**Hand-over after the visit to a group of dermatology practices**

They treat skin cancers and keloids in small rooms and want to stop sending patients to hospital. They need a mobile superficial radiotherapy unit: a wheeled cabinet with an articulated arm that carries an X-ray head. One nurse places the head; the operator's console stands outside the room. We expect 100 units a year.

**Treatment**
- 50, 70 and 100 kV, with 0.45, 0.75 and 1.10 mm of aluminium filter respectively. A wrong filter must never give a beam. Changing energy takes 3 s at most.
- Round fields of 20, 30 and 50 mm, 150 mm from focus to skin. The head carries up to 0.5 kg of accessories.
- Skin from 600 to 1,300 mm above the floor, at up to 1,400 mm horizontally from the arm's foot.
- No more than 50 N by hand to move the head. Once set, it carries a hand leaning on it with 100 N.

**Room and transport**
- Doors are 900 mm wide and 2,000 mm high. Mass is 200 kg at most, for the lifts.
- One person pushes it over sills, with up to 250 N on the handle.
- 230 V, 1,500 W, through an ordinary C13 mains lead. Indoor use, IP20.
- It connects to the console, the door contact, the room's warning lamps and an output detector.
- IEC 60601-1, including 150 N on the head in any direction without tipping, and the part for therapeutic X-ray equipment. No liquid that leaks inside may reach high voltage.

**Making it**
- We are a small builder of medical equipment. Two fitters must finish two units a week, without special lifting or pressing gear for the arm.
- Works cost: 45,000 euros. Tooling for the whole product: 50,000 euros.

The designer's answer:

**A long arm on a narrow base**

The doors limit the width, while the reach wants a wide stance. The worst case is the arm out to the side with the castors trailing inward, which puts the tipping line about 0.33 m from the middle. I plan with 160 kg before ballast; adding up the pieces gives nearer 178 kg, and 10 kg of ballast makes it 188 kg. The arm's own moment is about 29 kg m. At full level reach the standard's push may reach (188 × 0.33 − 29) × 9.81 / 1.77 m = 183 N before a castor lifts. With the arm somewhat raised the lever grows to 1.92 m while the arm's own moment falls to about 28 kg m, and about 174 N remain at the head's axis.

So the weight goes low. The base is a 15 mm steel plate of roughly 50 kg. A 5 mm plate would save 33 kg, but the same sum then gives only about 118 N. The ballast is a 10 mm steel plate, screwed under the base between the castors. The base is about 777 mm wide and flares towards its four castors. Generator and transformer stand directly on it.

**Balancing the head**

About 21 kg hang at the end of the 650 mm inner link. With the link's own weight that makes 147 N m at the shoulder; the elbow sees about 105 N m. A counterweight 0.3 m behind the shoulder would need 50 kg and break the mass limit. I use a gas spring inside each link, pushing on a pin 27 mm below the pivot. Its moment then falls with the cosine of the link's angle, as the weight's does. 5,200 N × 27 mm gives 140 N m, and 3,800 N × 27 mm gives 103 N m. Filling through a side valve trims the rest.

The links are aluminium extrusions of 80 by 60 mm, with 650 and 700 mm between their pivots. Their 6 mm side walls are milled into ears for 16 mm pivots in bronze bushes. Top and bottom are 3 mm thick.

**Keeping the beam's angle while the height changes**

With plain hinges the head would tilt as the arm rises, and the nurse would have to aim again. A levelling rod in each link makes a parallelogram, so elbow block and wrist stay upright. The inner rod carries an estimated 6.8 kN, or 81 MPa in its M12 thread. Its elasticity, with that of the links, is the price: 100 N at full reach should lower the head by about 13 mm.

Under each link runs a telescopic stay with a knob. Its collar grips the rod with 1,300 N. If the inner spring lost its gas, the weight would ask 147 × cos 15° / 0.137 m = 1,040 N at the lower stop, so the arm still holds with the knob tight. With it open the head would drop, so springs must keep each collar shut, with the safety factor IEC 60601-1 asks of supports, and a grip at the head may open them only while both gas springs carry the weight. That need is still missed: the model below has neither these collars with their grip, nor clamps for wrist and turn, nor a strong enough band for the swivel, and they hold up its release. The ends of the stays are also the links' stops.

**Swivel, wrist, roll and turn**

The arm's weight and a 100 N hand put about 455 N m into the swivel. Two 32007 tapered bearings some 180 mm apart carry it with 2.5 kN each. They sit in a steel post shrunk into an aluminium foot, bolted to the 12 mm top plate, so the plastic covers carry none of it. A slit band with a lever holds 120 N m, which is 70 N sideways at full reach.

The wrist has 9 N m of friction from sprung washers and its bushes. The roll axis has 5 N m, twice the head's own moment, and a handwheel to lock it. The head turns in its ring against 7 N m. All these joints are set by hand and need neither motors nor encoders, which serves the cost aim.

**One motor, for the filter**

Four windows are needed: three filters and a lead blocker. A slide with 18 mm discs would be about 80 mm long and move 60 mm, so it needs 140 mm; the room in the head is 98 mm across and 73 mm deep. A brass drum round the tube's nose fits. A 16 mm gearmotor turns it through 22 and 110 teeth with 0.4 N m at 90°/s. The farthest station is half a turn away: 2 s.

Four sensors read holes in the drum, and each station has exactly two. One failed sensor therefore never looks like a valid filter. The applicators answer four switches in the same way, and only when they are locked. The focus lies 61 mm from the port's seat, so each applicator is 89 mm long. A lead collimator limits the beam, and 1 mm lead lines the filter room.

**Heat, water and stopping the beam**

The most power is 100 kV × 8 mA = 800 W. At 4 l/min the water warms by 3 K, and the bought heat exchanger is rated 1.2 kW. A tray of 2.7 litres under the cooler is there to keep the water off the generator. Tank, radiator and pump stand in it and leave about 2.2 litres; the tank alone holds 1.6. Where the two hoses to the head rise past its edge, each runs in a sleeve that drains back into it. The flow switch sits in the tank's return port, so a burst hose anywhere ends the beam.

Stop button, console stop, door, key, flow and temperature contacts lie in one chain. The stops and the door also open a second, tested channel. A separate backup timer can drop the contactor.

**Shells without large moulds**

An injection mould for a cover some 600 mm wide and 660 mm high would take most of the tooling money. At 100 a year I vacuum-form the front and base covers from 3 mm ABS over raised tools, with drafted sides and round corners. The eight small joint-cover halves per unit, 800 a year, do earn moulds.

The frame is 3 mm sheet, cut and bent. A bulkhead braces it in front, and the screwed rear panel braces it behind. Knuckles, ring and housing are milled from aluminium; shafts, pins and bushes are turned. Conduit clips and board cover are printed in nylon. Generator, tube, castors, springs, bearings and switches are bought.

**One loom to the head**

High-voltage cable, two hoses, signal cable and the tube's earth lead share a 40 mm conduit from a bracket behind the post to the head's tail. Two clips hold it to the inner link; beyond the elbow it hangs in a loop that gives the joints slack. A clamp on the tube's body takes its pull off plug and hoses. The hoses end beside the high-voltage plug, so a silicone boot covers the plug, with its lip bedded on sealant.

**Building and servicing**

Base, generator and frame come first, then cooler, electrics and swivel. The arm is built outward from the shoulder. The gas springs are pinned empty and filled afterwards, so the fitters need not compress them. Head, loom and covers follow.

The end cap comes out with drum and motor as one unit, the tube comes out rearward, and the top trays come off with the arm in place. With the rear panel off the frame is much softer sideways, so the arm should be parked first.

**Check against the brief**

- Energies and filters: met; the interlock against a wrong filter is to be tested. Energy change: met, 2 s.
- Fields and distance: met, 20, 30 and 50 mm at 150 mm. Accessories of 0.5 kg: met; they are included in the balance.
- Reach: met for 1,400 mm, with at least 1,600 mm at both height limits with the beam down, 1,485 mm with it level at 600 mm, and 1,704 mm at most.
- Hand force: missed for turning the bare head, where 7 N m mean about 100 N at the port's rim; at an applicator's tip it is 47 N. With the turn clamped, as below, its drag can fall to 3 N m, or 43 N at the rim. Rolling can ask 5 + 2.5 = 7.5 N m, or 49 N at the end cap, which is too close to call before it is measured. For the arm it is to be tested; I estimate under 40 N.
- 100 N on the set head: missed where friction alone holds. Sideways the wrist slips at 33 N and the swivel at 70 N, and 47 N across an applicator's tip can turn the head. An applicator pointing outward puts its tip 0.15 m beyond the head's axis, so wrist and turn need clamps for at least 100 × 0.424 = 42 N m and 100 × 0.15 = 15 N m, and the swivel's band must hold 100 × 1.854 = 185 N m. Straight down it is to be tested: the head sags about 13 mm, and the roll clamp's grip is unproven. A hand at the tail's end puts 100 × 0.19 = 19 N m on the roll axis, against 5 N m of drag; the handwheel's share must be worked out, and a stronger clamp fitted if it falls short.
- Tipping: not yet shown; the sum passes by under a tenth, on an estimated mass. The head's axis takes about 174 N. The end of its tail, turned straight up, would take only about 147 N without ballast, against 150 N. The 10 kg plate adds 10 × 0.33 × 9.81 / 2.03 m = 16 N, which gives 147 + 16 = 163 N. At a true 160 kg before ballast this plate is too light, so the first unit must be weighed and its base ballasted to 188 kg in all. Each kilogram that clamps and grip add at the head takes back 1.7 × 9.81 / 2.03 m = 8 N, so 1.6 kg would use up the 13 N to spare. Their weight must go into the sum, with more ballast if it needs it, before 150 N on the tail is tested with them fitted.
- Doors: met, 1,780 mm high when parked and 880 mm wide with every brake pedal turned outward. The conduit's loop must be gathered in by hand.
- Mass: not yet shown. I estimate 160 to 178 kg, and 188 kg with ballast; that leaves 12 kg for errors, clamps, grip and any further ballast, which must be added up and weighed.
- Handle: met for strength; 250 N at its end gives 36 MPa in the tube, which yields at about 170 MPa. Rolling over sills is to be tested, but from a standstill it is missed: a mere 5 mm asks 188 × 9.81 / 2 × tan 30° = 532 N of 75 mm wheels. Would the practices accept a ramp?
- Mains: met, 230 V through a C14 inlet; 800 W for the tube and 150 W for the 24 V supply leave 550 W of the 1,500 W for losses. IP20: met, with 6 mm vent slots where 12.5 mm is the limit.
- Room connections: met, with three differently keyed sockets; the warning lamps are fed through the door's.
- Leak: not shown for the cooler until the water in radiator, hoses and tube is added to the tank's; if it exceeds the tray's free 2.2 litres, the rim must rise. To be tested for the hoses, which rise past its edge and end beside the high-voltage plug in the head. The boot on that plug and the sleeves in the cabinet are there for this, but a burst hose has to prove them. Radiation leakage and the rest of the standards: to be tested.
- Two units a week: to be tested. No special gear for the arm: to be tested. The gas springs need no press but do need filling gear, and bushes, pins and bearing rings are pressed in; the forces must be worked out to see whether ordinary bench tools will do.
- Works cost and tooling: not costed; parts, labour and tools must be priced before release. Formed covers, hand-set joints and bought units serve them.

design.py (build123d, millimetres) builds the pieces and their assembly, and ends with product, the parts list, where each made piece names the folder of its shop programs. Its other words: bodies: what moves as one, the first standing still; joins: how the copies of a body hold; joints: a tree, each at 0 in the pose drawn; stops: copies that meet at the end of a range; loops: pins that close a linkage; couples: gears, screws, belts and cables; rolls: how it runs on the floor; cables: drawn only; order: each copy with the way it comes from, and how far; show: about six seconds of the product at work; along: threaded on before the wire is fixed; yearly: how many are made in a year; spec: the ratings, loads, sizes and flows of such a product; drives: what moves each axis; tools: tool points with their payload; tolerances: datums, sizes and fits that matter, by piece. Part 1 of 5:

FILE: design.py
"""Mobile superficial radiotherapy unit: wheeled cabinet, spring-balanced arm, X-ray head with filter drum."""

import math
from collections import namedtuple
from functools import cache

from build123d import *


# ---------------------------------------------------------------- pose and ranges
SWIVEL, LIFT, DROP, ROLL = 175, 45, -9.5, 15
SWIVEL_RANGE, LIFT_RANGE, DROP_RANGE = (90, 270), (15, 90), (-85, 15)
WRIST_SWING, TURN_RANGE = 90, (-30, 240)
ROLL_RANGE = (-140, 40)  # only the slim tail passes the handwheel; the port and the board cover stop short of it

# ---------------------------------------------------------------- base
CASTER_H, WHEEL_D, TRAIL = 90, 75, 24
CASTERS = [(x, side * y) for x, y in ((-540, 328), (184, 366)) for side in (1, -1)]
CORE_T, SKIN = 15, 3
FLOOR = CASTER_H + CORE_T
DECK = FLOOR + SKIN
SKIRT_H, SKIRT_DRAFT, SKIRT_R, CORE_INSET, LEG_R = 20, 3, 7, 9, 26
BASE_FRONT, BASE_WAIST, BASE_REAR = -432, (-70, 314), 170
FRONT_TIP, REAR_TIP = ((-590, 298), (-556, 388)), ((200, 404), (222, 334))
BALLAST_XS, BALLAST_HALF, BALLAST_T = (-190, 150), 189, 10  # 10 kg
BALLAST_SCREWS = [(x, side * 140) for x in (-160, 110) for side in (1, -1)]

# ---------------------------------------------------------------- cabinet
NOSE_X, NOSE_R, CORNER_R = -335, 730, 26
REAR_X, REAR_HALF, SIDE_DRAFT, REAR_SEAM = 94, 304, 2, 0.5
CROWN_Z, CROWN_R, RIM_Z, RIM_R, RIM_OVER = 200, 13400, 767, 14, 6
SCOOP_Y, SCOOP_Z, SCOOP_DEPTH, SCOOP_HALF_W, SCOOP_HALF_H = 177, 450, 7, 55, 240
INSET_Z, INSET_T, INSET_CORNER, INSET_WAIST, INSET_HALF_H = 446, 5, (136, 258), 116, 292
BACK_X, BACK_HALF, WING_Y, PANEL_T = 150, 185, 262, 2
BLOCK_ZS, BLOCK_W, BLOCK_L, BLOCK_H, BLOCK_SCREW = (200, 650), 26, 25, 40, 12
FRONT_BLOCK_Y, FRONT_BLOCK_ZS, FRONT_BLOCK_W, GLUE_LINE = 228, (150, 720), 30, 0.1
TOP_Z, TOP_T, TRAY_T = 764, 12, 5
CABLE_X, CABLE_WAY, GROMMET_LIP, GROMMET_KERB = 116, 40, 2, 15
HANDLE_X, HANDLE_Z, HANDLE_D, HANDLE_L, HANDLE_Y, HORN_T, HANDLE_PLAY = 190, 822, 25, 660, 200, 18, 0.4
HORN_SCREW_XS, TRAY_SCREWS = (-95, 10), [(x, side * y) for x, y in ((-230, 180), (-30, 150), (30, 150), (110, 110)) for side in (1, -1)]

# ---------------------------------------------------------------- frame and what it carries
SHEET, BEND_R = 3, 4
FRAME_X, FRAME_L, FRAME_HALF, FLANGE_W = -85, 330, 258, 44
FRAME_SCREWS = [(FRAME_X + x, side * (FRAME_HALF - 27)) for x in (-130, 0, 130) for side in (1, -1)]
SHELF_Z, SHELF_FRONT, SHELF_DROP, SHELF_SCREW_Z, SHELF_SCREW_X, LIP_HALF = 363, -190, 38, 336, 85, 150
WALL_X, WALL_ZS, WALL_SCREW_X, WALL_SCREW_ZS = -233, (114, 738), 124, (135, 280, 430, 575, 713)
WALL_OPENING, WALL_ARCH, WALL_WINDOW = 200, 205, (250, 480)
RAIL_HALF, RAIL_FOOT, RAIL_H, RAIL_NUT_Z, RAIL_SCREWS = 172, 22, 32, 125, [(134, y) for y in (-160, -120, 120, 160)]
# Each earth lead has a screw of its own at either end: its place, and the way that the terminal points.
WALL_EARTHS = {"inlet": (-120, 555, 0), "generator": (-170, 370, -90), "base": (170, 200, -90), "arm": (-120, 580, 0), "panel": (-120, 530, 0)}
GENERATOR_EARTHS, BASE_EARTH = [(-92, -170, 180), (88, -95, 90)], (-150, 170, 180)
DRIP_XS, DRIP_HALF, DRIP_NOTCH, DRIP_H, DRIP_T, DRIP_DRAFT = (-188, 98), 250, (77, 28), 22, 2, 3
GENERATOR_AT, GENERATOR_SIZE, WELL_X = (12, 0), (224, 370, 200), 100
GENERATOR_FEET = [(x, y) for x in (-80, 80) for y in (-197, 197)]
TRANSFORMER_AT, TRANSFORMER_H = (-205, 0), 85
RADIATOR_AT, RADIATOR_FEET = (48, 95), [(x, y) for x in (-14, 14) for y in (-132, 132)]
FAN_Z, FAN_SCREWS = 125, [(y, z) for y in (-85, 85) for z in (-85, 85)]
PANEL_FANS, PANEL_FAN_SCREWS = [(95, 430), (95, 555)], [(y, z) for y in (-52.5, 52.5) for z in (-52.5, 52.5)]
PUMP_AT, PUMP_FEET = (30, -165), [(x, y) for x in (-5, 45) for y in (-44, 44)]
TANK_AT, TANK_FEET, TANK_RETURN = (-130, -165), [(x, y) for x in (-35, 35) for y in (-68, 68)], (20, 30, 170)
SUPPLY_AT, SUPPLY_FEET = (-130, 675), [(-88, 0), (88, 0)]
CONTACTOR_AT, CONTACTOR_FEET = (0, 605), [(0, -44), (0, 44)]
BOARD_AT, BOARD_SIZE, BOARD_T = (130, 665), (160, 100), 1.6
BOARD_HOLES = [(x, y) for x in (-75, 75) for y in (-45, 45)]
BOARD_PLUGS = {**{name: (x, 40) for name, x in (("supply", -62), ("stop", -47), ("door", -28), ("console", -4), ("key", 21), ("lamp", 35), ("detector", 52))},
               **{name: (x, -40) for name, x in (("pump", -62), ("fan", -51), ("coil", -36), ("generator", -14), ("flow", 8), ("thermal", 23), ("head", 50))}}
PANEL_SCREW_Y, PANEL_BORE, UNIT_DEPTH = 100, 22.5, 44
STOP_AT, KEY_AT, LAMP_AT = (-145, 715), (145, 715), (145, 665)
CONSOLE_AT, DOOR_AT, DETECTOR_AT, INLET_AT, INLET_CUT, PANEL_EARTH = (-140, 510), (-90, 510), (-40, 510), (-110, 440), (48, 28), (-60, 420)
SOCKETS = {"Console": (8, 90), "Door": (6, 210), "Detector": (3, 330)}  # pins and the key's angle: no plug fits another's socket
PANEL_UNITS = (STOP_AT, KEY_AT, LAMP_AT, CONSOLE_AT, DOOR_AT, DETECTOR_AT)
VENTS = [(y, z) for y in range(-120, 121, 60) for z in range(145, 281, 15)] + [(y + a, z + b) for y, z in PANEL_FANS for a in (-27.5, 27.5) for b in range(-40, 41, 10)]
VENT_SIZE = (50, 6)
RACK_Z, RACK_W, RACK_D, RACK_H, RACK_SCREW = 648, 240, 74, 30, (90, 19)
FIELDS, RACK_PITCH = (20, 30, 50), 75

# ---------------------------------------------------------------- swivel
FOOT_H, FOOT_BORE, FOOT_SCREW_R, BRACKET_T, BRACKET_SCREW_R = 108, 74, 62, 6, 57
POST_D, POST_H, CONE_BORE, CUP_D, CONE_W, CUP_W = 76, 208, 35, 62, 18, 14  # bearings 32007
SPIGOT_L, STOP_T, STOP_R, LUG_R, LUG_W, STOP_SCREW_R = 38, 8, 28, 42, 20, 10.5
SHIM_T = 0.5  # picked from 0.2 to 0.8 to preload the bearings
SPINDLE_COLLAR, LUG_RELIEF = (44, 4), 1
LOCK_ANGLE, CLAMP_R, CLAMP_H, CLAMP_PLAY = 55, 45, 22, 0.1
CLAMP_EAR, CLAMP_SLIT, CLAMP_SCREW_X = (64, 22), 6, 54
TAB_ANGLE, TAB_SPREAD, TAB_EDGE, TAB_L, TAB_SCREW_Z = -75, 22, 28, 39, -29
SHOULDER_Z = 1080

# ---------------------------------------------------------------- links
INNER_L, ELBOW_L, OUTER_L = 650, 120, 700
LINK_W, LINK_H, LINK_R, LINK_RISE = 60, 80, 24, 2
SIDE_WALL, TOP_WALL, BOTTOM_WALL = 6, 3, 3
LINK_TOP, LINK_BOTTOM = LINK_RISE + LINK_H / 2, LINK_RISE - LINK_H / 2
EAR_R, TOP_CUT, BOTTOM_CUT = 19, 44, 80
PIVOT_D, BUSH_D, BUSH_FLANGE, PIN_D, EYE_BORE = 16, 18, 1.8, 10, 10.1
AXLE_HEAD, AXLE_FLOAT, KEEPER_SEAT, DOG_GROOVE = (22, 3), 0.2, (6.6, 22), (13, 4.2)
HEAD_R, HEAD_W, SLOT_W, EYE_W, NECK_Z, ROOT_R = 42, 43.8, 21, 20.5, -52, 6.5
ROD_R, INNER_ROD_ANGLE, OUTER_ROD_ANGLE, ROD_EYE_L, ROD_GRIP = 32, 135, 55, 30, 12
INNER_ROD_D, OUTER_ROD_D, ROD_THREAD = 12, 10, 20  # each levelling rod is threaded at its bar's full size
SPRING_R, SPRING_EYE_L, SPRING_STUD, PUSH_ROD_D = 27, 32, 15, 18
ANCHORS_AT = [(length - 74, -7) for length in (INNER_L, OUTER_L)]  # under the joint covers
GAS_ROD_D, GAS_BODY_D, GAS_BODY_L, GAS_STROKE, GAS_RESERVE = 20, 40, 140, 50, 8
GAS_FORCES = (5200, 3800)  # on SPRING_R they balance the arm with its conduit and an applicator
VALVE_Z, VALVE_WAY = 44, 14  # each spring is filled or bled to trim through a plugged hole under its link
ANCHOR_GAP, ANCHOR_LOCK_X = 1, 24  # the cylinder is turned up to half a turn in or out, until its valve faces that hole, and locked by a set screw
COVER_R, COVER_HALF, COVER_L, COVER_WALL, COVER_GAP, COVER_OPENING = 50, 43, 84, 2.5, 0.3, (-48, 134)
COVER_BLEND, COVER_DRAFT, COVER_SEAM = 16, 1, 0.1
COVER_SCREW, COVER_PEG = (66, 4.5), (62, LINK_RISE)
HANGER_L, HANGER_W, HANGER_T = 135, 22, 24
INNER_STAY_X, OUTER_STAY_X, STAY_Z, STAY_SCREW_X = 240, 432, -49, 17
STAY_D, STAY_WALL, STAY_ROD_D, STAY_EYE_T, STAY_SPACER = 16, 1.5, 10, 10.3, 5
STAY_EYE_BODY, STAY_EYE_L, COLLAR_D, COLLAR_SOCKET, COLLAR_GUIDE, KNOB_D = 14, 22, 22, 16, 23, 40
COLLAR_EAR, COLLAR_WEB, COLLAR_SLIT, JAW_Z, KNOB_AT, TUBE_SHORT = 17, 3, 3, 6, (9.5, 16), 4
STAY_Y = HANGER_T / 2 + STAY_SPACER + STAY_EYE_T / 2
CONDUIT_D, CLIP_AT, CLIP_SCREW = 40, (-66, -25), (8, 7)
CLIPS = [Pos(x, 0, LINK_RISE) * Rot(0, turn, 0) for x, turn in ((200, 180), (530, 0))]
INNER_EARTHS, OUTER_EARTHS = [(110, 1), (440, 1)], [(135, -1), (OUTER_L - 135, 1)]  # along the link, and the way that the terminal points

# ---------------------------------------------------------------- wrist
WRIST_BACK, WRIST_NECK_D, WRIST_NECK_Z, BAR_DOWN, BAR_REACH = 18, 54, -56, 140, 274
BAR_W, BAR_H, BARREL_D, BAR_EDGE = 56, 66, 66, 5
BAR_SEAM = (1.2, 0.6)  # width and depth of the seam that runs round the bar at half its height
WRIST_NECK_END = -BAR_DOWN + BAR_H / 2 + 1
WRIST_SPIGOT, WRIST_FLANGE, WRIST_RECESS, WRIST_SQUARE, WRIST_STOP_R = (23, 34), (34, 3), (42, 22), 14, 22
FRICTION_T, DRAG_PLATE_T, WRIST_STACK = 2, 4, (20.4, 40, 3.2)  # 900 N on two friction washers, with the bushes 9 N m
PAD_X, ROLL_D, ROLL_BUSH_D, ROLL_FLANGE, ROLL_SCREW_R = 57, 20, 23, (46, 12), 14.5
ROLL_RECESS, ROLL_DEPTH, ROLL_GROOVE, ROLL_STOP, ROLL_NOTCH_R = 19, 75, 39, 8, 19
BAR_END = BAR_REACH - PAD_X - 0.5
HANDWHEEL_X, HANDWHEEL_D, HANDWHEEL_Z = 165, 84, 36  # it stands back from the head, which clears it at every roll and turn
EARTH_X, EARTH_R, BAR_EARTH = 48, -60, (95, 15)
SHOE_D, SHOE_L, ROLL_STACK, TURN_STACK = 10.2, 4.5, 8.3, 3.5  # the disc springs press with 1200 N for 5 N m of roll, and 300 N for 7 N m of turn

# ---------------------------------------------------------------- head: z is the tube's axis, +y the beam
SHELL_R, FLAT_Y, RING_HALF, RING_BORE, RING_LUG = 56, 46, 33, 92, 66
JOURNAL_D, JOURNAL_HALF, LINER_FLANGE, TUBE_D, CARRIER_SPIGOT = 88, 34.7, 1.5, 66, 76
RIM_RADIUS, TURN_LUG_R, TURN_PIN = 48.5, 54, (52, 25)
TAIL_START, CARRIER_END, TAIL_END = -41, -53, -190
FLOOR_Z, HOUSING_END, CAP_END, CAP_INNER = 53, 140, 152, 126
ROOM_R, ROOM_FLAT, ROOM_CORNER, SHIELD_T, THROAT = 49.2, 39, 10.5, 1, (17.5, 3)
FOCUS_Z, SKIN_DISTANCE, KEYWAY_ANGLE, TUBE_SCREW_R = 84, 150, 245, 39
HOUSING_SCREWS, CAP_SCREWS, TAIL_SCREWS = ((0, 180, 270), 43.5), ((0, 90, 180), 133), ((75, 195, 315), -47.5)  # angles and place
MODULE, DRUM_TEETH, PINION_TEETH, BACKLASH = 0.6, 110, 22, 0.05
MOTOR_R = MODULE * (DRUM_TEETH + PINION_TEETH) / 2
DRUM_D, DRUM_BORE, DRUM_START, GEAR_ZS, HUB_END = 60, 48, 66, (104, 110), 124
FILTER_D, FILTER_WINDOW, DRUM_FLAT, FILTERS, BLOCKER_T = 18, 14, 27, (0.45, 0.75, 1.1), 2
RETAINER, RETAINER_SCREW = (35, 20, 1.5), 13
# Drum and applicators answer on exactly two of four tracks, so that no single failed sensor, switch or wire gives a valid code.
DRUM_SENSORS, DRUM_CODES = [(18.5, -10), (22, 10), (25.5, -10), (29, 10)], [(0, 1), (2, 3), (0, 2), (1, 3)]  # radius and angle; holes at each station
PORT_SWITCHES, FIELD_CODES, CODE_DIMPLE = [(18, 78), (21, 102), (24, 78), (27, 102)], [(0, 2), (1, 3), (0, 3)], 2.8  # the same, and each applicator's dimples
DETENTS, DETENT_DIMPLE = [(24, 0), (24, 180)], 2.4
MOTOR_Z, MOTOR_PLATE_T, MOTOR_POSTS, MOTOR_SCREW_X = 99, 2, [(-16.5, -37), (16.5, -37)], 6.5
SENSOR_BOARD_X, SENSOR_POST_L, SENSOR_BOARD_SIZE, SENSOR_HOLES = 30, 12, (30, 30), [(10.5, -11), (10.5, 11)]
HEAD_BOARD_Z, HEAD_BOARD_SIZE, HEAD_BOARD_HOLES = 90, (38, 44), [(0, -16), (0, 16)]
HEAD_PLUGS, SENSOR_PLUG = {"cabinet": (-11, -14), "filter unit": (11, -14), "port": (12, 17)}, (10.5, 0)
HUMP_W, HUMP_ZS, HUMP_RS, WINDOW_Z, WINDOW_SIZE = 46, (43, 113, 124), (72, 80), 62, (42, 12)
PORT_SQUARE, PORT_D, PORT_H, PORT_SEAT, PORT_SCREW, PORT_RING_D, PORT_FLUTES = 62, 80, 19, 15, 17, 93, 30
APPLICATOR_FLANGE, APPLICATOR_NECK, APPLICATOR_WAY, APPLICATOR_WALL = (65, 3.8), 58, 58.6, 3.5
BAYONET_W, BAYONET_TURN, BAYONET_PLAY, BAYONET_CORNER, RING_SCREWS = 30, 90, 0.1, 2.2, (36.5, (40, 140, 220, 320))
TIP_L, TIP_LAP, TIP_WALL, TIP_PLAY, TIP_CORD, TIP_GROOVE = 25, 5, 1.5, 0.1, 1, (2, 1.4, 0.85)  # the groove's place, width, and depth under the tip's bore
HV_CABLE_D, HOSE_D, HOSE_X, LOOM_POST_R, LOOM_POST_L, LOOM_T, LOOM_JAW, LOOM_SCREW_X = 16, 9, 14, 23, 60, 12, (28, 9), 23.5

SEAT_FIT, SLIP_FIT = 0.02, 0.02  # the interference of bearing rings and dowels; the play of what slides into its seat
PITCH = {2: 0.4, 3: 0.5, 4: 0.7, 5: 0.8, 6: 1, 8: 1.25, 10: 1.5, 12: 1.75, 14: 1.5, 16: 1}
CLINCH = {4: (5.4, 7.9, 2), 5: (6.4, 8.7, 2), 6: (8.7, 11, 4)}  # self-clinching nuts: shank, body, height
X, Y, Z = Vector(1, 0, 0), Vector(0, 1, 0), Vector(0, 0, 1)
CUT, KEEP = Mode.SUBTRACT, Mode.INTERSECT


# ================================================================ features
def polar(r, angle):
    return r * math.cos(math.radians(angle)), r * math.sin(math.radians(angle))


def radial(angle):
    return Vector(*polar(1, angle), 0)


def spans(points):
    """A closed outline as (start, middle of an arc or None, end). A point's third number is a radius, or a chamfer if negative."""
    ends = []
    for k, point in enumerate(points):
        here = Vector(point[:2])
        size = point[2] if len(point) > 2 else 0
        back, on = ((Vector(points[(k + step) % len(points)][:2]) - here).normalized() for step in (-1, 1))
        half = math.radians(back.get_angle(on)) / 2
        leg = size / math.tan(half) if size > 0 else -size
        middle = here + (back + on).normalized() * (size / math.sin(half) - size) if size > 0 else None
        ends.append((here + back * leg, middle, here + on * leg))
    found = []
    for corner, following in zip(ends, ends[1:] + ends[:1]):
        found += [corner, (corner[2], None, following[0])]
    return [span for span in found if (span[2] - span[0]).length > 1e-6]


def outline(points):
    edges = [Edge.make_line(a, b) if middle is None else Edge.make_three_point_arc(a, middle, b) for a, middle, b in spans(points)]
    face = Face(Wire(edges))
    return face if face.normal_at().Z > 0 else -face


def turned(profile, mode=Mode.ADD, plane=Plane.XZ):
    """Revolves (radius, height) points about the plane's upright axis."""
    revolve(plane * outline(profile), Axis(plane.origin, plane.y_dir), mode=mode)


def across(sketch, width, mode=Mode.ADD):
    """Extrudes an (x, z) sketch to both sides of the middle plane."""
    extrude(Plane.XZ * sketch, width / 2, both=True, mode=mode)


def upright(sketch, z0, z1, mode=Mode.ADD):
    extrude(Plane.XY.offset(z0) * sketch, z1 - z0, dir=Z, mode=mode)


def block(xs, ys, zs, r=0, mode=Mode.ADD):
    upright(outline([(xs[0], ys[0], r), (xs[1], ys[0], r), (xs[1], ys[1], r), (xs[0], ys[1], r)]), *zs, mode)


def facing(at, along):
    return Location(Plane(at, z_dir=along))


def peg(at, along, d, length, mode=Mode.ADD):
    with Locations(facing(at, along)):
        Cylinder(d / 2, length, align=(Align.CENTER, Align.CENTER, Align.MIN), mode=mode)


def hexagon(flats, z0, z1, mode=Mode.ADD):
    upright(outline([polar(flats / math.sqrt(3), 60 * k) for k in range(6)]), z0, z1, mode)


def hollow_corners(sketch):
    """The vertices at which an outline turns inward."""
    face = sketch.faces()[0]
    inside = lambda v: sum(face.is_inside(Vector(v) + radial(a + 1) * 0.2) for a in range(0, 360, 10))
    return [v for v in face.outer_wire().vertices() if inside(v) > 19]


def folded(path, t, r):
    """The section of a bent sheet: path is one face, and the metal lies to its left."""
    points = [Vector(p) for p in path]
    lefts = [Z.cross(b - a).normalized() for a, b in zip(points, points[1:])]
    one, other = [], []
    for k, p in enumerate(points):
        before, after = lefts[max(k - 1, 0)], lefts[min(k, len(lefts) - 1)]
        turn = before.cross(after).Z
        q = p + (before + after) * (t / (1 + before.dot(after)))
        one.append((p.X, p.Y, (r + t * (turn > 0)) * (abs(turn) > 1e-6)))
        other.append((q.X, q.Y, (r + t * (turn < 0)) * (abs(turn) > 1e-6)))
    return outline(one + other[::-1])


# A hole starts at "at" and runs "along". pilot is the drill under a tap or reamer, sink the mouth's diameter, seat a counterbore, point the drill's cone.
Drilled = namedtuple("Drilled", "kind at along d depth blind pilot sink seat point", defaults=[0.3])


def plain(at, along, d, depth, blind=False, sink=0, seat=None):
    return Drilled("plain", Vector(at), Vector(along), d, depth, blind, d, sink, seat)


def tapped(at, along, d, depth, blind=True):
    return Drilled("tapped", Vector(at), Vector(along), d, depth, blind, round(d - PITCH[d] + 0.01, 1), 0, None)


def reamed(at, along, d, depth, blind=False, lead=0.4):
    return Drilled("reamed", Vector(at), Vector(along), d, depth, blind, round(d - 0.2, 1), d + 2 * lead if lead else 0, None)


def dowelled(at, along, d, depth, blind=False):
    return reamed(at, along, d - SEAT_FIT, depth, blind)


def clinched(nuts):
    """Holes for clinch nuts at (thread, point on the sheet's far face, the way out)."""
    return [plain(at, -out, CLINCH[d][0], SHEET) for d, at, out in nuts]


def drill_depth(hole):
    return hole.depth + {"plain": 0, "reamed": 1, "tapped": 2 * PITCH.get(hole.d, 0)}[hole.kind] * hole.blind


def drill(holes):
    tools = []
    for h in holes:
        mouth = [(h.d / 2, -0.2)]
        if h.sink:
            mouth = [(h.sink / 2 + 0.2, -0.2), (h.d / 2, (h.sink - h.d) / 2)]
        if h.seat:
            mouth = [(h.seat[0] / 2, -0.2), (h.seat[0] / 2, h.seat[1]), (h.d / 2, h.seat[1])]
        end = [(h.d / 2, h.depth + 0.2), (0, h.depth + 0.2)]
        if h.blind:
            step = [(h.pilot / 2, h.depth), (h.pilot / 2, drill_depth(h))] if h.pilot < h.d else []
            end = [(h.d / 2, h.depth), *step, (0, drill_depth(h) + h.point * h.pilot)]
        tools.append(Solid.revolve(Plane.XZ * outline([(0, -0.2), *mouth, *end]), 360, Axis.Z).moved(facing(h.at, h.along)))
    add(tools, mode=CUT)


def toothed(teeth):
    """An involute spur wheel of 20 degrees, with a tooth on +x."""
    pitch_r = MODULE * teeth / 2
    base_r, root_r, tip_r = pitch_r * math.cos(math.radians(20)), pitch_r - 1.25 * MODULE, pitch_r + MODULE
    unwound = lambda r: math.degrees(math.tan(a := math.acos(min(base_r / r, 1))) - a)
    half = lambda r: 90 / teeth - math.degrees(BACKLASH / 2 / pitch_r) + unwound(pitch_r) - unwound(r)
    edges, step = [], 360 / teeth
    for k in range(teeth):
        rise, fall = ([polar(r, k * step + side * half(r)) for r in (root_r, pitch_r, tip_r)] for side in (-1, 1))
        edges += [Edge.make_three_point_arc(*rise), Edge.make_line(rise[2], fall[2]), Edge.make_three_point_arc(*fall[::-1]),
                  Edge.make_line(fall[0], polar(root_r, (k + 1) * step - half(root_r)))]
    return Face(Wire(edges))


def shifted(centre, points):
    return [(centre[0] + a, centre[1] + b) for a, b in points]


# ================================================================ base
@cache
def base_plan(inset=0):
    (a, b), (c, d) = FRONT_TIP, REAR_TIP
    flip = lambda p: (p[0], -p[1])
    with BuildSketch() as plan:
        with BuildLine():
            ThreePointArc(flip(a), (BASE_FRONT, 0), a)
            ThreePointArc(flip(d), (BASE_REAR, 0), d)
            for side in (lambda p: p, flip):
                Line(side(a), side(b))
                TangentArc(side(BASE_WAIST), side(b), tangent=(-1, 0))
                TangentArc(side(BASE_WAIST), side(c), tangent=(1, 0))
                Line(side(c), side(d))
        make_face()
        fillet([v for v in plan.vertices() if abs(v.X - BASE_WAIST[0]) > 1], LEG_R)
        if inset:
            offset(amount=-inset)
    face = plan.face()
    return face if face.normal_at().Z > 0 else -face


def side_half(x, z):
    """Half the cabinet's outer width."""
    return REAR_HALF - (REAR_X - x) * math.tan(math.radians(SIDE_DRAFT)) - (z - CROWN_Z) ** 2 / (2 * CROWN_R)


@cache
def cabinet_plan(z, inset):
    half = lambda x: side_half(x, z) - inset
    wing = WING_Y - inset / 3
    with BuildSketch() as plan:
        add(outline([(NOSE_X, -half(NOSE_X)), (REAR_X - inset / 4, -half(REAR_X), 2), (REAR_X - inset / 4, -wing, 2), (BACK_X - inset / 2, inset / 3 - BACK_HALF, 6),
                     (BACK_X - inset / 2, BACK_HALF - inset / 3, 6), (REAR_X - inset / 4, wing, 2), (REAR_X - inset / 4, half(REAR_X), 2), (NOSE_X, half(NOSE_X))]))
        with Locations((NOSE_X + NOSE_R, 0)):
            Circle(NOSE_R - inset, mode=KEEP)
        fillet([v for v in plan.vertices() if v.X < 0 and abs(v.Y) > 100], CORNER_R - inset)
    return plan.sketch


BASE_CORE_HOLES = [tapped((*p, FLOOR), -Z, d, CORE_T, blind=False) for d, places in (
    (12, CASTERS), (8, FRAME_SCREWS + shifted(GENERATOR_AT, GENERATOR_FEET) + BALLAST_SCREWS), (10, [TRANSFORMER_AT]), (6, RAIL_SCREWS)) for p in places] + [tapped((*BASE_EARTH[:2], FLOOR), -Z, 4, 9)]


def make_base_core():
    with BuildPart() as core:
        upright(base_plan(CORE_INSET), CASTER_H, FLOOR)
        drill(BASE_CORE_HOLES)
    return core.part


BALLAST_PLATE_HOLES = [plain((*p, CASTER_H), -Z, 9, BALLAST_T) for p in BALLAST_SCREWS]


def make_ballast_plate():
    """Screwed under the base, clear of the castors' swing."""
    with BuildPart() as plate:
        block(BALLAST_XS, (-BALLAST_HALF, BALLAST_HALF), (CASTER_H - BALLAST_T, CASTER_H), 10)
        drill(BALLAST_PLATE_HOLES)
    return plate.part


def base_skin(inset, below=0):
    """The base cover as a solid, inset by its wall for the room inside."""
    lean = math.tan(math.radians(SKIRT_DRAFT))
    with BuildPart() as skin:
        loft([Plane.XY.offset(DECK - down) * base_plan(inset + (SKIRT_H - down) * lean) for down in (SKIRT_H + below, inset)], ruled=True)
        fillet(skin.faces().sort_by(Axis.Z)[-1].edges(), SKIRT_R - inset)
    return skin.part


def base_window():
    side = [(-305, 110, 20), (-256, 264, 10), (84, 264, 10), (84, 215, 10), (126, 215, 10), (BACK_X - PANEL_T + 0.5, BACK_HALF - 5, 10)]
    return outline([(x, -y, r) for x, y, r in side] + side[::-1])


def make_base_cover():
    with BuildPart() as cover:
        add(base_skin(0))
        add(base_skin(SKIN, below=2), mode=CUT)
        upright(base_window(), FLOOR - 1, DECK + 1, CUT)
    return cover.part


def make_caster_stem():
    with BuildPart() as stem:
        peg((0, 0, CASTER_H - 36), Z, 11, 31)
        hexagon(19, CASTER_H - 5, CASTER_H)
        peg((0, 0, CASTER_H), Z, 12, 14)
    return stem.part


def make_caster_fork():
    axle = WHEEL_D / 2
    with BuildPart() as fork:
        peg((TRAIL, -28, axle), Y, WHEEL_D + 6, 56)
        peg((TRAIL, -30, axle), Y, WHEEL_D + 2, 60, CUT)
        block((-30, 70), (-30, 30), (-5, axle + 22), mode=CUT)
        peg((TRAIL, -12, axle), Y, WHEEL_D - 12, 24)
        peg((0, 0, axle), Z, 24, CASTER_H - 5 - axle)
        across(outline([(TRAIL + 20, axle + 28), (TRAIL + 48, axle + 16, 2), (TRAIL + 50, axle + 21, 2), (TRAIL + 22, axle + 34)]), 22)  # brake pedal
        peg((0, 0, CASTER_H - 37), Z, 11.1, 40, CUT)
        peg((TRAIL, -13, axle), Y, 8.1, 26, CUT)
    return fork.part


def make_caster_hubs():
    with BuildPart() as hubs:
        r = WHEEL_D / 2 - 6
        turned([(0, -30), (r - 8, -30, 20), (r, -28), (r, -12.5), (4, -12.5), (4, 12.5), (r, 12.5), (r, 28), (r - 8, 30, 20), (0, 30)])
    return hubs.part


def make_caster_tyre():
    with BuildPart() as tyre:
        turned([(WHEEL_D / 2 - 6, 13), (WHEEL_D / 2, 13, 3), (WHEEL_D / 2, 28, 3), (WHEEL_D / 2 - 6, 28)])
    return tyre.part


# ================================================================ frame
FRAME_TOP, FRAME_INNER = TOP_Z - TOP_T, FRAME_HALF - SHEET
SIDE_SECTION = [(FRAME_HALF - FLANGE_W, FLOOR), (FRAME_HALF, FLOOR), (FRAME_HALF, FRAME_TOP), (FRAME_HALF - FLANGE_W, FRAME_TOP)]
SIDE_WINDOWS, SIDE_WINDOW_W = [(150, 300), (395, 700)], 190
SIDE_HOLES = [plain((x, y, z), Z, 9, SHEET) for x, y in FRAME_SCREWS if y > 0 for z in (FLOOR, FRAME_TOP - SHEET)] + [
    plain((FRAME_X + side * x, FRAME_HALF, z), -Y, 7, SHEET) for side in (1, -1) for x, z in ((SHELF_SCREW_X, SHELF_SCREW_Z), *((WALL_SCREW_X, z) for z in WALL_SCREW_ZS))]


def make_frame_side():
    with BuildPart() as side:
        extrude(Plane.YZ.offset(FRAME_X) * folded(SIDE_SECTION, SHEET, BEND_R), FRAME_L / 2, both=True)
        for z0, z1 in SIDE_WINDOWS:
            x0, x1 = FRAME_X - SIDE_WINDOW_W / 2, FRAME_X + SIDE_WINDOW_W / 2
            across(outline([(x0, z0, 20), (x1, z0, 20), (x1, z1, 20), (x0, z1, 20)]), 2 * FRAME_HALF + 2, CUT)
        drill(SIDE_HOLES)
    return side.part


PANEL_INNER = BACK_X - PANEL_T
SHELF_REAR, SHELF_WAY = FRAME_X + FRAME_L / 2, 38
SHELF_SECTION = [(FRAME_INNER, SHELF_Z - SHELF_DROP), (FRAME_INNER, SHELF_Z), (-FRAME_INNER, SHELF_Z), (-FRAME_INNER, SHELF_Z - SHELF_DROP)]
LIP_SECTION = [(PANEL_INNER, SHELF_Z - SHELF_DROP), (PANEL_INNER, SHELF_Z), (SHELF_REAR, SHELF_Z)]
COOLER_SCREWS = shifted(RADIATOR_AT, RADIATOR_FEET) + shifted(PUMP_AT, PUMP_FEET) + shifted(TANK_AT, TANK_FEET)
SHELF_SCREWS = [((FRAME_X + x, side * FRAME_HALF, SHELF_SCREW_Z), Y * side) for x in (-SHELF_SCREW_X, SHELF_SCREW_X) for side in (1, -1)]
SHELF_NUTS = [*((6, Vector(at) - out * 2 * SHEET, -out) for at, out in SHELF_SCREWS), *((5, Vector(*p, SHELF_Z - SHEET), -Z) for p in COOLER_SCREWS),
              *((5, Vector(PANEL_INNER - SHEET, y, SHELF_SCREW_Z), -X) for y in (-PANEL_SCREW_Y, PANEL_SCREW_Y))]
SHELF_HOLES = [*clinched(SHELF_NUTS), plain((WELL_X, 0, SHELF_Z), -Z, SHELF_WAY, SHEET)]


def make_shelf():
    with BuildPart() as shelf:
        extrude(Plane.YZ.offset(SHELF_FRONT) * folded(SHELF_SECTION, SHEET, BEND_R), SHELF_REAR - SHELF_FRONT, dir=X)
        across(folded(LIP_SECTION, SHEET, BEND_R), 2 * LIP_HALF)
        drill(SHELF_HOLES)
    return shelf.part


COOLER_Z = SHELF_Z + DRIP_T
DRIP_HOLES = [plain((*p, COOLER_Z), -Z, 5.5, DRIP_T) for p in COOLER_SCREWS]  # each foot is bedded on sealant


def drip_plan(inset):
    """The rim runs round the high-voltage cable, which stays outside."""
    x0, x1, y, r = DRIP_XS[0] + inset, DRIP_XS[1] - inset, DRIP_HALF - inset, 10 - inset
    side = [(x0, y, r), (x1, y, r), (x1, DRIP_NOTCH[1] + inset, r), (DRIP_NOTCH[0] - inset, DRIP_NOTCH[1] + inset, 8 + inset)]
    return outline([(x, -y, r) for x, y, r in side] + side[::-1])


def drip_skin(inset, above=0):
    """The drip tray as a solid, inset by its wall for the room inside."""
    lean = math.tan(math.radians(DRIP_DRAFT))
    with BuildPart() as skin:
        loft([Plane.XY.offset(SHELF_Z + up) * drip_plan(inset + (DRIP_H - up) * lean) for up in (inset, DRIP_H + above)], ruled=True)
        fillet(skin.faces().sort_by(Axis.Z)[0].edges(), 2 * DRIP_T - inset)
    return skin.part


def make_drip_tray():
    """Lies under tank, pump, radiator and all their couplings; it holds 2.7 l, more than the whole fill."""
    with BuildPart() as pan:
        add(drip_skin(0))
        add(drip_skin(DRIP_T, above=2), mode=CUT)
        drill(DRIP_HOLES)
    return pan.part


WALL_SECTION = [(WALL_X + 38, FRAME_INNER), (WALL_X - SHEET, FRAME_INNER), (WALL_X - SHEET, -FRAME_INNER), (WALL_X + 38, -FRAME_INNER)]
WALL_SCREWS = [((FRAME_X - WALL_SCREW_X, side * FRAME_HALF, z), Y * side) for z in WALL_SCREW_ZS for side in (1, -1)]
ELECTRIC_SCREWS = shifted(SUPPLY_AT, SUPPLY_FEET) + shifted(CONTACTOR_AT, CONTACTOR_FEET)
FRONT_SCREWS = [(side * FRONT_BLOCK_Y, z) for z in FRONT_BLOCK_ZS for side in (1, -1)]
WALL_NUTS = [*((6, Vector(at) - out * 2 * SHEET, -out) for at, out in WALL_SCREWS), *((4, Vector(WALL_X - SHEET, *p[:2]), -X) for p in [*ELECTRIC_SCREWS, *WALL_EARTHS.values()])]
WALL_HOLES = [*clinched(WALL_NUTS), *(plain((WALL_X, *p), -X, 6, SHEET) for p in FRONT_SCREWS),
              *(tapped((WALL_X, *p), -X, 3, SHEET, blind=False) for p in shifted(BOARD_AT, BOARD_HOLES))]


def make_bulkhead():
    """The frame's front shear wall, from base to top, with an arch over the transformer and a window for the cooling air."""
    half = WALL_OPENING / 2
    with BuildPart() as bulkhead:
        upright(folded(WALL_SECTION, SHEET, BEND_R), *WALL_ZS)
        for z0, z1 in ((WALL_ZS[0] - 30, WALL_ARCH), WALL_WINDOW):
            extrude(Plane.YZ.offset(WALL_X) * outline([(-half, z0, 20), (half, z0, 20), (half, z1, 20), (-half, z1, 20)]), 2 * SHEET, both=True, mode=CUT)
        drill(WALL_HOLES)
    return bulkhead.part


RAIL_SECTION = [(PANEL_INNER - RAIL_FOOT, FLOOR), (PANEL_INNER, FLOOR), (PANEL_INNER, FLOOR + RAIL_H)]
RAIL_NUTS = [(5, Vector(PANEL_INNER - SHEET, y, RAIL_NUT_Z), -X) for _, y in RAIL_SCREWS]
RAIL_HOLES = [*clinched(RAIL_NUTS), *(plain((*p, FLOOR), Z, 6.6, SHEET) for p in RAIL_SCREWS)]


def make_rear_rail():
    """Ties the rear panel's foot to the base, which makes the panel the frame's second shear wall."""
    with BuildPart() as rail:
        across(folded(RAIL_SECTION, SHEET, BEND_R), 2 * RAIL_HALF)
        drill(RAIL_HOLES)
    return rail.part


FOOT_SCREWS = [polar(FOOT_SCREW_R, 30 + 60 * k) for k in range(6)]
HORN_SCREWS = [(x, y) for x in HORN_SCREW_XS for y in (-HANDLE_Y, HANDLE_Y)]
TOP_PLATE_HOLES = [*(plain((*p, TOP_Z), -Z, 11, TOP_T) for p in FOOT_SCREWS),
                   *(tapped((*p, TOP_Z), -Z, d, TOP_T, blind=False) for d, places in ((8, FRAME_SCREWS + HORN_SCREWS), (4, TRAY_SCREWS)) for p in places),
                   *(tapped((PANEL_INNER, y, TOP_Z - TOP_T / 2), -X, 5, 12) for y in (-PANEL_SCREW_Y, PANEL_SCREW_Y))]


def make_top_plate():
    front = FRAME_X - FRAME_L / 2
    with BuildPart() as plate:
        with BuildSketch(Plane.XY.offset(FRAME_TOP)):
            add(outline([(front, -FRAME_HALF, 6), (SHELF_REAR, -FRAME_HALF, 6), (PANEL_INNER, 25 - BACK_HALF, 6), (PANEL_INNER, BACK_HALF - 25, 6), (SHELF_REAR, FRAME_HALF, 6), (front, FRAME_HALF, 6)]))
            with Locations((CABLE_X, 0)):
                Circle(CABLE_WAY / 2, mode=CUT)
        extrude(amount=TOP_T)
        with BuildSketch(Plane.XY.offset(FRAME_TOP)):  # the stop disc's lug swings in this opening
            Circle(LUG_R + 3)
            with Locations((LUG_W / 2, 0)):
                Rectangle(100, 100, align=(Align.MIN, Align.CENTER), mode=CUT)
            Circle(STOP_R + 2)
        extrude(amount=TOP_T, mode=CUT)
        drill(TOP_PLATE_HOLES)
    return plate.part


# ================================================================ covers
def scoop(inset, side):
    """The spindle that dishes the front beside the inset."""
    round_r = 1 / (2 * SCOOP_DEPTH / SCOOP_HALF_W ** 2 - 1 / NOSE_R)
    long_r, half = SCOOP_HALF_H ** 2 / (2 * SCOOP_DEPTH), SCOOP_HALF_H + 60
    angle = 180 - side * math.degrees(math.asin(SCOOP_Y / NOSE_R))
    waist = round_r + inset
    end = waist - long_r - inset + math.sqrt((long_r + inset) ** 2 - half ** 2)
    with BuildPart() as spindle:
        with BuildSketch(Plane.XZ):
            with BuildLine():
                ThreePointArc((end, -half), (waist, 0), (end, half))
                Polyline((end, half), (0, half), (0, -half), (end, -half))
            make_face()
        revolve(axis=Axis.Z)
    return Pos(NOSE_X + NOSE_R, 0, SCOOP_Z) * Rot(0, 0, angle) * Pos(NOSE_R - SCOOP_DEPTH + round_r, 0, 0) * spindle.part


def cabinet_skin(inset, past=0):
    """The front cover as a solid, inset by its wall for the room inside."""
    with BuildPart() as skin:
        block((NOSE_X - 5, REAR_X - REAR_SEAM + past), (-REAR_HALF - 20, REAR_HALF + 20), (DECK - past, RIM_Z + RIM_OVER - inset))
        with Locations((NOSE_X + NOSE_R, 0, RIM_Z / 2)):
            Cylinder(NOSE_R - inset, 2 * RIM_Z, mode=KEEP)
        for side in (1, -1):
            with Locations(Pos(REAR_X, side * REAR_HALF, CROWN_Z) * Rot(0, 0, side * SIDE_DRAFT) * Pos(0, -side * CROWN_R, 0) * Rot(0, 90, 0)):
                Cylinder(CROWN_R - inset, 1200, mode=KEEP)
        fillet([e for e in skin.edges() if e.center().X < NOSE_X + 80 and e.bounding_box().size.Z > 500], CORNER_R - inset)
        fillet([e for e in skin.faces().sort_by(Axis.Z)[-1].edges() if e.center().X < REAR_X - 1], RIM_R - inset)
        add([scoop(inset, side) for side in (1, -1)], mode=CUT)
    return skin.part


def make_front_cover():
    with BuildPart() as cover:
        add(cabinet_skin(0))
        add(cabinet_skin(SKIN, past=5), mode=CUT)
        split(bisect_by=Plane.XY.offset(RIM_Z), keep=Keep.BOTTOM)
    return cover.part


def inset_outline(x=0):
    """The inset's edge, x behind the nose: it stands square to the curved front."""
    narrow = 1 - x / NOSE_R
    a, b = INSET_CORNER[0] * narrow, INSET_CORNER[1]
    with BuildSketch() as sketch:
        with BuildLine():
            for side in (1, -1):
                ThreePointArc((side * a, -b), (side * INSET_WAIST * narrow, 0), (side * a, b))
                ThreePointArc((-a, side * b), (0, side * INSET_HALF_H), (a, side * b))
        make_face()
        fillet(sketch.vertices(), 14)
    return sketch.sketch


def make_front_inset():
    with BuildPart() as inset:
        loft([Plane.YZ.offset(x) * inset_outline(x) for x in (-10, 20)], ruled=True)
        with Locations((NOSE_R, 0, 0)):
            Cylinder(NOSE_R + INSET_T, 700, mode=KEEP)
            Cylinder(NOSE_R, 700, mode=CUT)
    return inset.part


def block_place(z, side):
    """A bonded block lies on the inside of the crowned side wall, at its rear edge."""
    lean = math.degrees((z - CROWN_Z) / CROWN_R)
    return Pos(REAR_X, side * (side_half(REAR_X, z) - SKIN - GLUE_LINE), z) * Rot(side * lean + 90 - 90 * side, 0, 0)


BLOCK_HOLES = [tapped((0, -BLOCK_SCREW, 0), -X, 5, 14)]
BLOCK_SCREWS = [(block_place(z, side) * Pos(0, -BLOCK_SCREW, 0)).position for z in BLOCK_ZS for side in (1, -1)]


def make_cover_block():
    with BuildPart() as part:
        upright(outline([(0, 0), (-BLOCK_L, -BLOCK_L * math.tan(math.radians(SIDE_DRAFT))), (-BLOCK_L, -BLOCK_W, 4), (0, -BLOCK_W)]), -BLOCK_H / 2, BLOCK_H / 2)
        drill(BLOCK_HOLES)
    return part.part


FRONT_BLOCK_HOLES = [tapped((WALL_X - SHEET, FRONT_BLOCK_Y, 0), -X, 5, 16)]


def make_front_block():
    """Bonded inside the curved front, and screwed to the bulkhead from behind."""
    with BuildPart() as part:
        with BuildSketch():
            with Locations((WALL_X - SHEET, FRONT_BLOCK_Y)):
                Rectangle(WALL_X - NOSE_X, FRONT_BLOCK_W, align=(Align.MAX, Align.CENTER))
            with Locations((NOSE_X + NOSE_R, 0)):
                Circle(NOSE_R - SKIN - GLUE_LINE, mode=KEEP)
        extrude(amount=BLOCK_H / 2, both=True)
        drill(FRONT_BLOCK_HOLES)
    return part.part


PANEL_ZS = (DECK + 0.5, RIM_Z)
PANEL_SECTION = [(REAR_X + PANEL_T, -REAR_HALF), (REAR_X + PANEL_T, -WING_Y), (BACK_X, -BACK_HALF), (BACK_X, BACK_HALF), (REAR_X + PANEL_T, WING_Y), (REAR_X + PANEL_T, REAR_HALF)]
PANEL_SCREWS = [*((BACK_X, y, z) for y in (-PANEL_SCREW_Y, PANEL_SCREW_Y) for z in (SHELF_SCREW_Z, TOP_Z - TOP_T / 2)), *((BACK_X, y, RAIL_NUT_Z) for _, y in RAIL_SCREWS),
                *(tuple(p + X * PANEL_T) for p in BLOCK_SCREWS)]
RACK_SCREWS = [(y, RACK_Z + RACK_SCREW[1]) for y in (-RACK_SCREW[0], RACK_SCREW[0])]
PANEL_FAN_HOLES = [p for at in PANEL_FANS for p in shifted(at, PANEL_FAN_SCREWS)]
PANEL_HOLES = [*(plain(p, -X, 6, PANEL_T) for p in PANEL_SCREWS), *(plain((BACK_X, *p), -X, 4.5, PANEL_T) for p in [*RACK_SCREWS, *PANEL_FAN_HOLES, PANEL_EARTH]),
               *(plain((BACK_X, *p), -X, PANEL_BORE, PANEL_T) for p in PANEL_UNITS)]


def panel_face():
    """The rear panel seen from behind, in (y, z): its edges follow the cabinet's crown."""
    z0, z1 = PANEL_ZS
    with BuildSketch() as face:
        with BuildLine():
            for side in (1, -1):
                ThreePointArc(*[(side * (side_half(REAR_X, z) - 2.5), z) for z in (z0, (z0 + z1) / 2, z1)])
            for z in PANEL_ZS:
                Line((2.5 - side_half(REAR_X, z), z), (side_half(REAR_X, z) - 2.5, z))
        make_face()
        with Locations(*VENTS):
            SlotOverall(*VENT_SIZE, mode=CUT)
        with Locations(INLET_AT):
            RectangleRounded(*INLET_CUT, 1, mode=CUT)
    return face.sketch


def make_rear_panel():
    with BuildPart() as panel:
        upright(folded(PANEL_SECTION, PANEL_T, BEND_R), *PANEL_ZS)
        extrude(Plane.YZ * panel_face(), BACK_X + 5, dir=X, mode=KEEP)
        drill(PANEL_HOLES)
    return panel.part


HORN_FOOT = (-120, 40)
TRAY_HOLES = [plain((*p, TOP_Z + TRAY_T), -Z, 5, TRAY_T) for p in TRAY_SCREWS]


def tray(side):
    """The half in front of the swivel (-1) or behind it (1); each comes off with the arm in place."""
    with BuildPart() as half:
        with BuildSketch(Plane.XY.offset(TOP_Z)):
            add(cabinet_plan(RIM_Z, 8.5))
            Circle(93.5, mode=CUT)
            with Locations((CABLE_X / 2, 0)):
                SlotCenterToCenter(CABLE_X, CABLE_WAY + 2 * GROMMET_LIP + 0.6, mode=CUT)
            with Locations(*[(sum(HORN_FOOT) / 2 + 7, y) for y in (-HANDLE_Y, HANDLE_Y)]):
                Rectangle(HORN_FOOT[1] - HORN_FOOT[0] + 16, HORN_T + 1, mode=CUT)
            with Locations((side * 200.25, 0)):
                Rectangle(400, 800, mode=KEEP)
        extrude(amount=TRAY_T)
        drill([hole for hole in TRAY_HOLES if hole.at.X * side > 0])
    return half.part


def make_top_tray():
    return tray(-1)


def make_rear_tray():
    return tray(1)


HORN_H, HORN_BOSS = 22, 18
HORN_HOLES = [*(plain((x, 0, TOP_Z + HORN_H), -Z, 9, HORN_H, seat=(14, 9)) for x in HORN_SCREW_XS),
              reamed((HANDLE_X, -HORN_T / 2, HANDLE_Z), Y, HANDLE_D + HANDLE_PLAY, HORN_T),
              tapped((HANDLE_X, 0, HANDLE_Z - HORN_BOSS), Z, 5, 6.5, blind=False)]

def make_handle_bracket():
    x0, x1 = HORN_FOOT
    with BuildPart() as bracket:
        with BuildSketch(Plane.XZ) as side:
            add(outline([(x0, TOP_Z), (x1, TOP_Z), (x1 + 88, HANDLE_Z - 12, 30), (HANDLE_X, HANDLE_Z - 12), (HANDLE_X, HANDLE_Z + 10),
                         (x1 + 82, HANDLE_Z + 10, 40), (x1 - 6, TOP_Z + HORN_H, 30), (x0, TOP_Z + HORN_H, 12)]))
            with Locations((HANDLE_X, HANDLE_Z)):
                Circle(HORN_BOSS)
            fillet(hollow_corners(side.sketch_local), 10)
        extrude(amount=HORN_T / 2, both=True)
        drill(HORN_HOLES)
    return bracket.part


HANDLE_WALL = 2.5
HANDLE_PLUG_R = HANDLE_D / 2 - HANDLE_WALL - 0.15
HANDLE_PLUG = [(0, -14), (HANDLE_PLUG_R, -14, -0.8), (HANDLE_PLUG_R, 0), (HANDLE_D / 2, 0), (HANDLE_D / 2, 10, 8), (0, 10)]


def make_handle():
    with BuildPart() as handle:
        Cylinder(HANDLE_D / 2, HANDLE_L - 20)
        Hole(HANDLE_D / 2 - HANDLE_WALL)
    return handle.part


def revolved(profile, holes=()):
    with BuildPart() as part:
        turned(profile)
        if holes:
            drill(holes)
    return part.part


def make_handle_plug():
    return revolved(HANDLE_PLUG)


RACK_SECTION = [(BACK_X, RACK_Z + RACK_H), (BACK_X, RACK_Z - PANEL_T), (BACK_X + RACK_D, RACK_Z - PANEL_T)]
RACK_PLACES = [(BACK_X + 40, RACK_PITCH * k) for k in (-1, 0, 1)]
RACK_HOLES = [*(plain((BACK_X, *p), X, 4.5, PANEL_T) for p in RACK_SCREWS), *(plain((*p, RACK_Z), -Z, APPLICATOR_WAY, PANEL_T) for p in RACK_PLACES)]


def make_applicator_rack():
    with BuildPart() as rack:
        across(folded(RACK_SECTION, PANEL_T, BEND_R), RACK_W)
        fillet(rack.edges().filter_by(Axis.Z).group_by(Axis.X)[-1], 12)
        drill(RACK_HOLES)
    return rack.part


# ================================================================ bought units in the cabinet
def feet(places, d):
    return [plain((*p, 3), -Z, d, 3) for p in places]


def socket_well(at, along):
    """The R10 high-voltage receptacle."""
    peg(at, along, 32, 12, CUT)
    peg(at, along, 24.4, 72, CUT)


def make_generator():
    l, w, h = GENERATOR_SIZE
    well = (WELL_X - GENERATOR_AT[0], 0, h + 12)
    with BuildPart() as unit:
        block((-l / 2, l / 2), (-w / 2, w / 2), (0, h), 6)
        block((-95, 95), (-w / 2 - 22, w / 2 + 22), (0, 3), 4)
        for y in range(-150, 151, 20):
            block((-70, 40), (y - 2, y + 2), (h, h + 12))
        peg(well, -Z, 48, 12)
        socket_well(well, -Z)
        for y in (-130, 130):
            peg((-l / 2, y, h - 30), -X, 22, 16)
        drill(feet(GENERATOR_FEET, 9) + [plain((x, y, h), -Z, 4, 10, blind=True) for x, y, _ in GENERATOR_EARTHS])
    return unit.part


def make_hv_plug():
    return revolved([(0, -70), (8, -70, -1), (12, -10), (16, -10), (16, 0), (17.5, 0), (17.5, 16, -1), (13, 16), (10, 44), (0, 44)])


def make_hv_boot():
    """Stretched over the tube's plug and its cable, with the lip bedded on sealant: the hoses end beside it."""
    r = HV_CABLE_D / 2
    return revolved([(17.4, 0), (18.7, 0), (18.7, 17.2), (14.2, 17.2), (11.2, 45.2), (r + 1.2, 45.2), (r + 1.2, 52), (r, 52), (r, 44), (10, 44), (13, 16), (17.4, 16)])


# The loom's cores as (x, y, diameter): where they lie in the conduit, and where two of them pass the shelf.
CORES = {"high voltage": (9, 0, HV_CABLE_D), "supply": (-5, -12, HOSE_D), "return": (-5, 12, HOSE_D), "signal": (-12, 0, 4.5), "tube earth": (-4, 0, 3), "arm earth": (4, 13.5, 3)}
SHELF_CORES = [(0, 0, HV_CABLE_D), (0, -14, 3)]


def make_grommet(hole, wall, cores, recess=0):
    """Split, to close round the finished loom. It seals each core and its hole, and stands as a kerb on the wall, whose top is z = 0."""
    r, foot = hole / 2 + 0.2, -wall - 2
    with BuildPart() as grommet:
        turned([(0, foot), (r - 0.4, foot), (r + 0.6, -wall), (r, -wall), (r, 0), (hole / 2 + GROMMET_LIP, 0), (hole / 2 + GROMMET_LIP, GROMMET_KERB, 2), (0, GROMMET_KERB)])
        if recess:
            peg((0, 0, 0), -Z, recess, -foot, CUT)
        drill([plain((x, y, foot), Z, d, GROMMET_KERB - foot) for x, y, d in cores])
    return grommet.part


def make_transformer():
    return revolved([(5.5, 0), (90, 0, 16), (90, TRANSFORMER_H - 3, 16), (62, TRANSFORMER_H - 3), (60, TRANSFORMER_H), (5.5, TRANSFORMER_H)])


def make_radiator():
    with BuildPart() as unit:
        block((-22, 22), (-120, 120), (0, 250), 4)
        block((-22, 22), (-141, 141), (0, 3), 3)
        for z in range(32, 220, 12):
            block((18, 23), (-105, 105), (z, z + 6), mode=CUT)
        for z in (205, 235):
            peg((0, -120, z), -Y, 9, 18)
        peg((0, -80, 250), Z, 16, 10)  # thermal switch
        drill(feet(RADIATOR_FEET, 5.5) + [plain((-22, y, FAN_Z + z), X, 5, 14, blind=True) for y, z in FAN_SCREWS])
    return unit.part


def make_fan(size, depth, screws, hole):
    r, hub = size / 2, 0.175 * size
    with BuildPart() as unit:
        block((-r, r), (-r, r), (0, 5), size / 20)
        peg((0, 0, 0), Z, size - 2, depth)
        peg((0, 0, 0), Z, size - 8, depth, CUT)
        peg((0, 0, 2), Z, 2 * hub, depth - 2)
        with PolarLocations((r + hub) / 2 - 2, 4):
            with Locations((0, 0, depth - 2)):
                Box(r - hub, 6, 4)
        with PolarLocations((r + hub) / 2 - 6, 7):
            with Locations(Pos(0, 0, depth / 2 - 2) * Rot(35, 0, 0)):
                Box(r - hub - 6, 0.22 * size, 2)
        drill([plain((*p, 5), -Z, hole, 5) for p in screws])
    return unit.part


def make_pump():
    with BuildPart() as unit:
        turned([(0, -68), (4.5, -68), (4.5, -50), (36, -50, 6), (36, -18), (30, -18), (30, 62, 5), (0, 62)], plane=Plane((0, 0, 42), x_dir=Y, z_dir=-Z))
        block((-14, 54), (-52, 52), (0, 3), 4)
        block((-10, 50), (-18, 18), (3, 20))
        peg((-34, 0, 70), Z, 9, 26)
        drill(feet(PUMP_FEET, 5.5))
    return unit.part


def make_tank():
    with BuildPart() as unit:
        block((-50, 50), (-58, 58), (0, 160), 14)
        block((-47, 47), (-55, 55), (3, 157), 11, CUT)
        block((-45, 45), (-77, 77), (0, 3), 4)
        peg((0, -20, 160), Z, 44, 16)
        peg((50, 0, 42), X, 9, 16)
        peg(TANK_RETURN, -Z, 24, 11)
        drill(feet(TANK_FEET, 5.5) + [plain(TANK_RETURN, -Z, 14, 14)])
    return unit.part


def make_flow_switch():
    """Screwed into the tank's return port: only water that has come back from the tube closes it."""
    with BuildPart() as unit:
        turned([(0, -10), (7, -10, -0.6), (7, 0), (11, 0), (11, 8), (13, 8), (13, 45, -2), (4.5, 45), (4.5, 63), (0, 63)])
        hexagon(24, 0, 7)
        block((-6, 6), (10, 19), (14, 38), 1)
        Hole(3)
    return unit.part


def make_supply():
    with BuildPart() as unit:
        block((-80, 80), (-48, 48), (0, 30), 2)
        block((-95, 95), (-10, 10), (0, 3), 3)
        for x in range(-60, 61, 12):
            block((x - 2, x + 2), (-30, 36), (28, 31), mode=CUT)
        block((-45, 45), (-60, -48), (4, 20))
        drill(feet(SUPPLY_FEET, 4.5))
    return unit.part


def make_contactor():
    with BuildPart() as unit:
        block((-22, 22), (-37, 37), (0, 52), 2)
        block((-22, 22), (-22, 22), (52, 76), 2)
        block((-10, 10), (-51, 51), (0, 3), 3)
        drill(feet(CONTACTOR_FEET, 4.5))
    return unit.part


def panel_unit(front):
    """A 22 mm panel unit (IEC 60947-5-1)."""
    return revolved([(0, -UNIT_DEPTH), (10, -UNIT_DEPTH, -1), (10, -14), (11, -14), (11, 0), (15, 0), *front])


def make_stop_button():
    return panel_unit([(15, 10), (11, 10), (11, 18), (20, 18), (20, 30, 7), (0, 30)])


def make_key_switch():
    with BuildPart() as switch:
        add(panel_unit([(15, 12, -2), (0, 12)]))
        across(outline([(-4, 12), (4, 12), (11, 22, 4), (11, 36, 6), (-11, 36, 6), (-11, 22, 4)]), 2.5)
    return switch.part


def make_lamp():
    return panel_unit([(15, 5), (13, 5), (13, 18, 10), (0, 18)])


def make_panel_socket(pins, key):
    with BuildPart() as socket:
        add(panel_unit([(15, 3), (11, 3), (11, 13), (9, 13), (9, 4), (0, 4)]))
        with Locations(Rot(0, 0, key) * Pos(7.5, 0, 4)):
            Box(2, 2.5, 9, align=(Align.MIN, Align.CENTER, Align.MIN))
        drill([plain((*polar(5, 360 * k / pins), 4), -Z, 1.6, 7, blind=True) for k in range(pins)])
    return socket.part
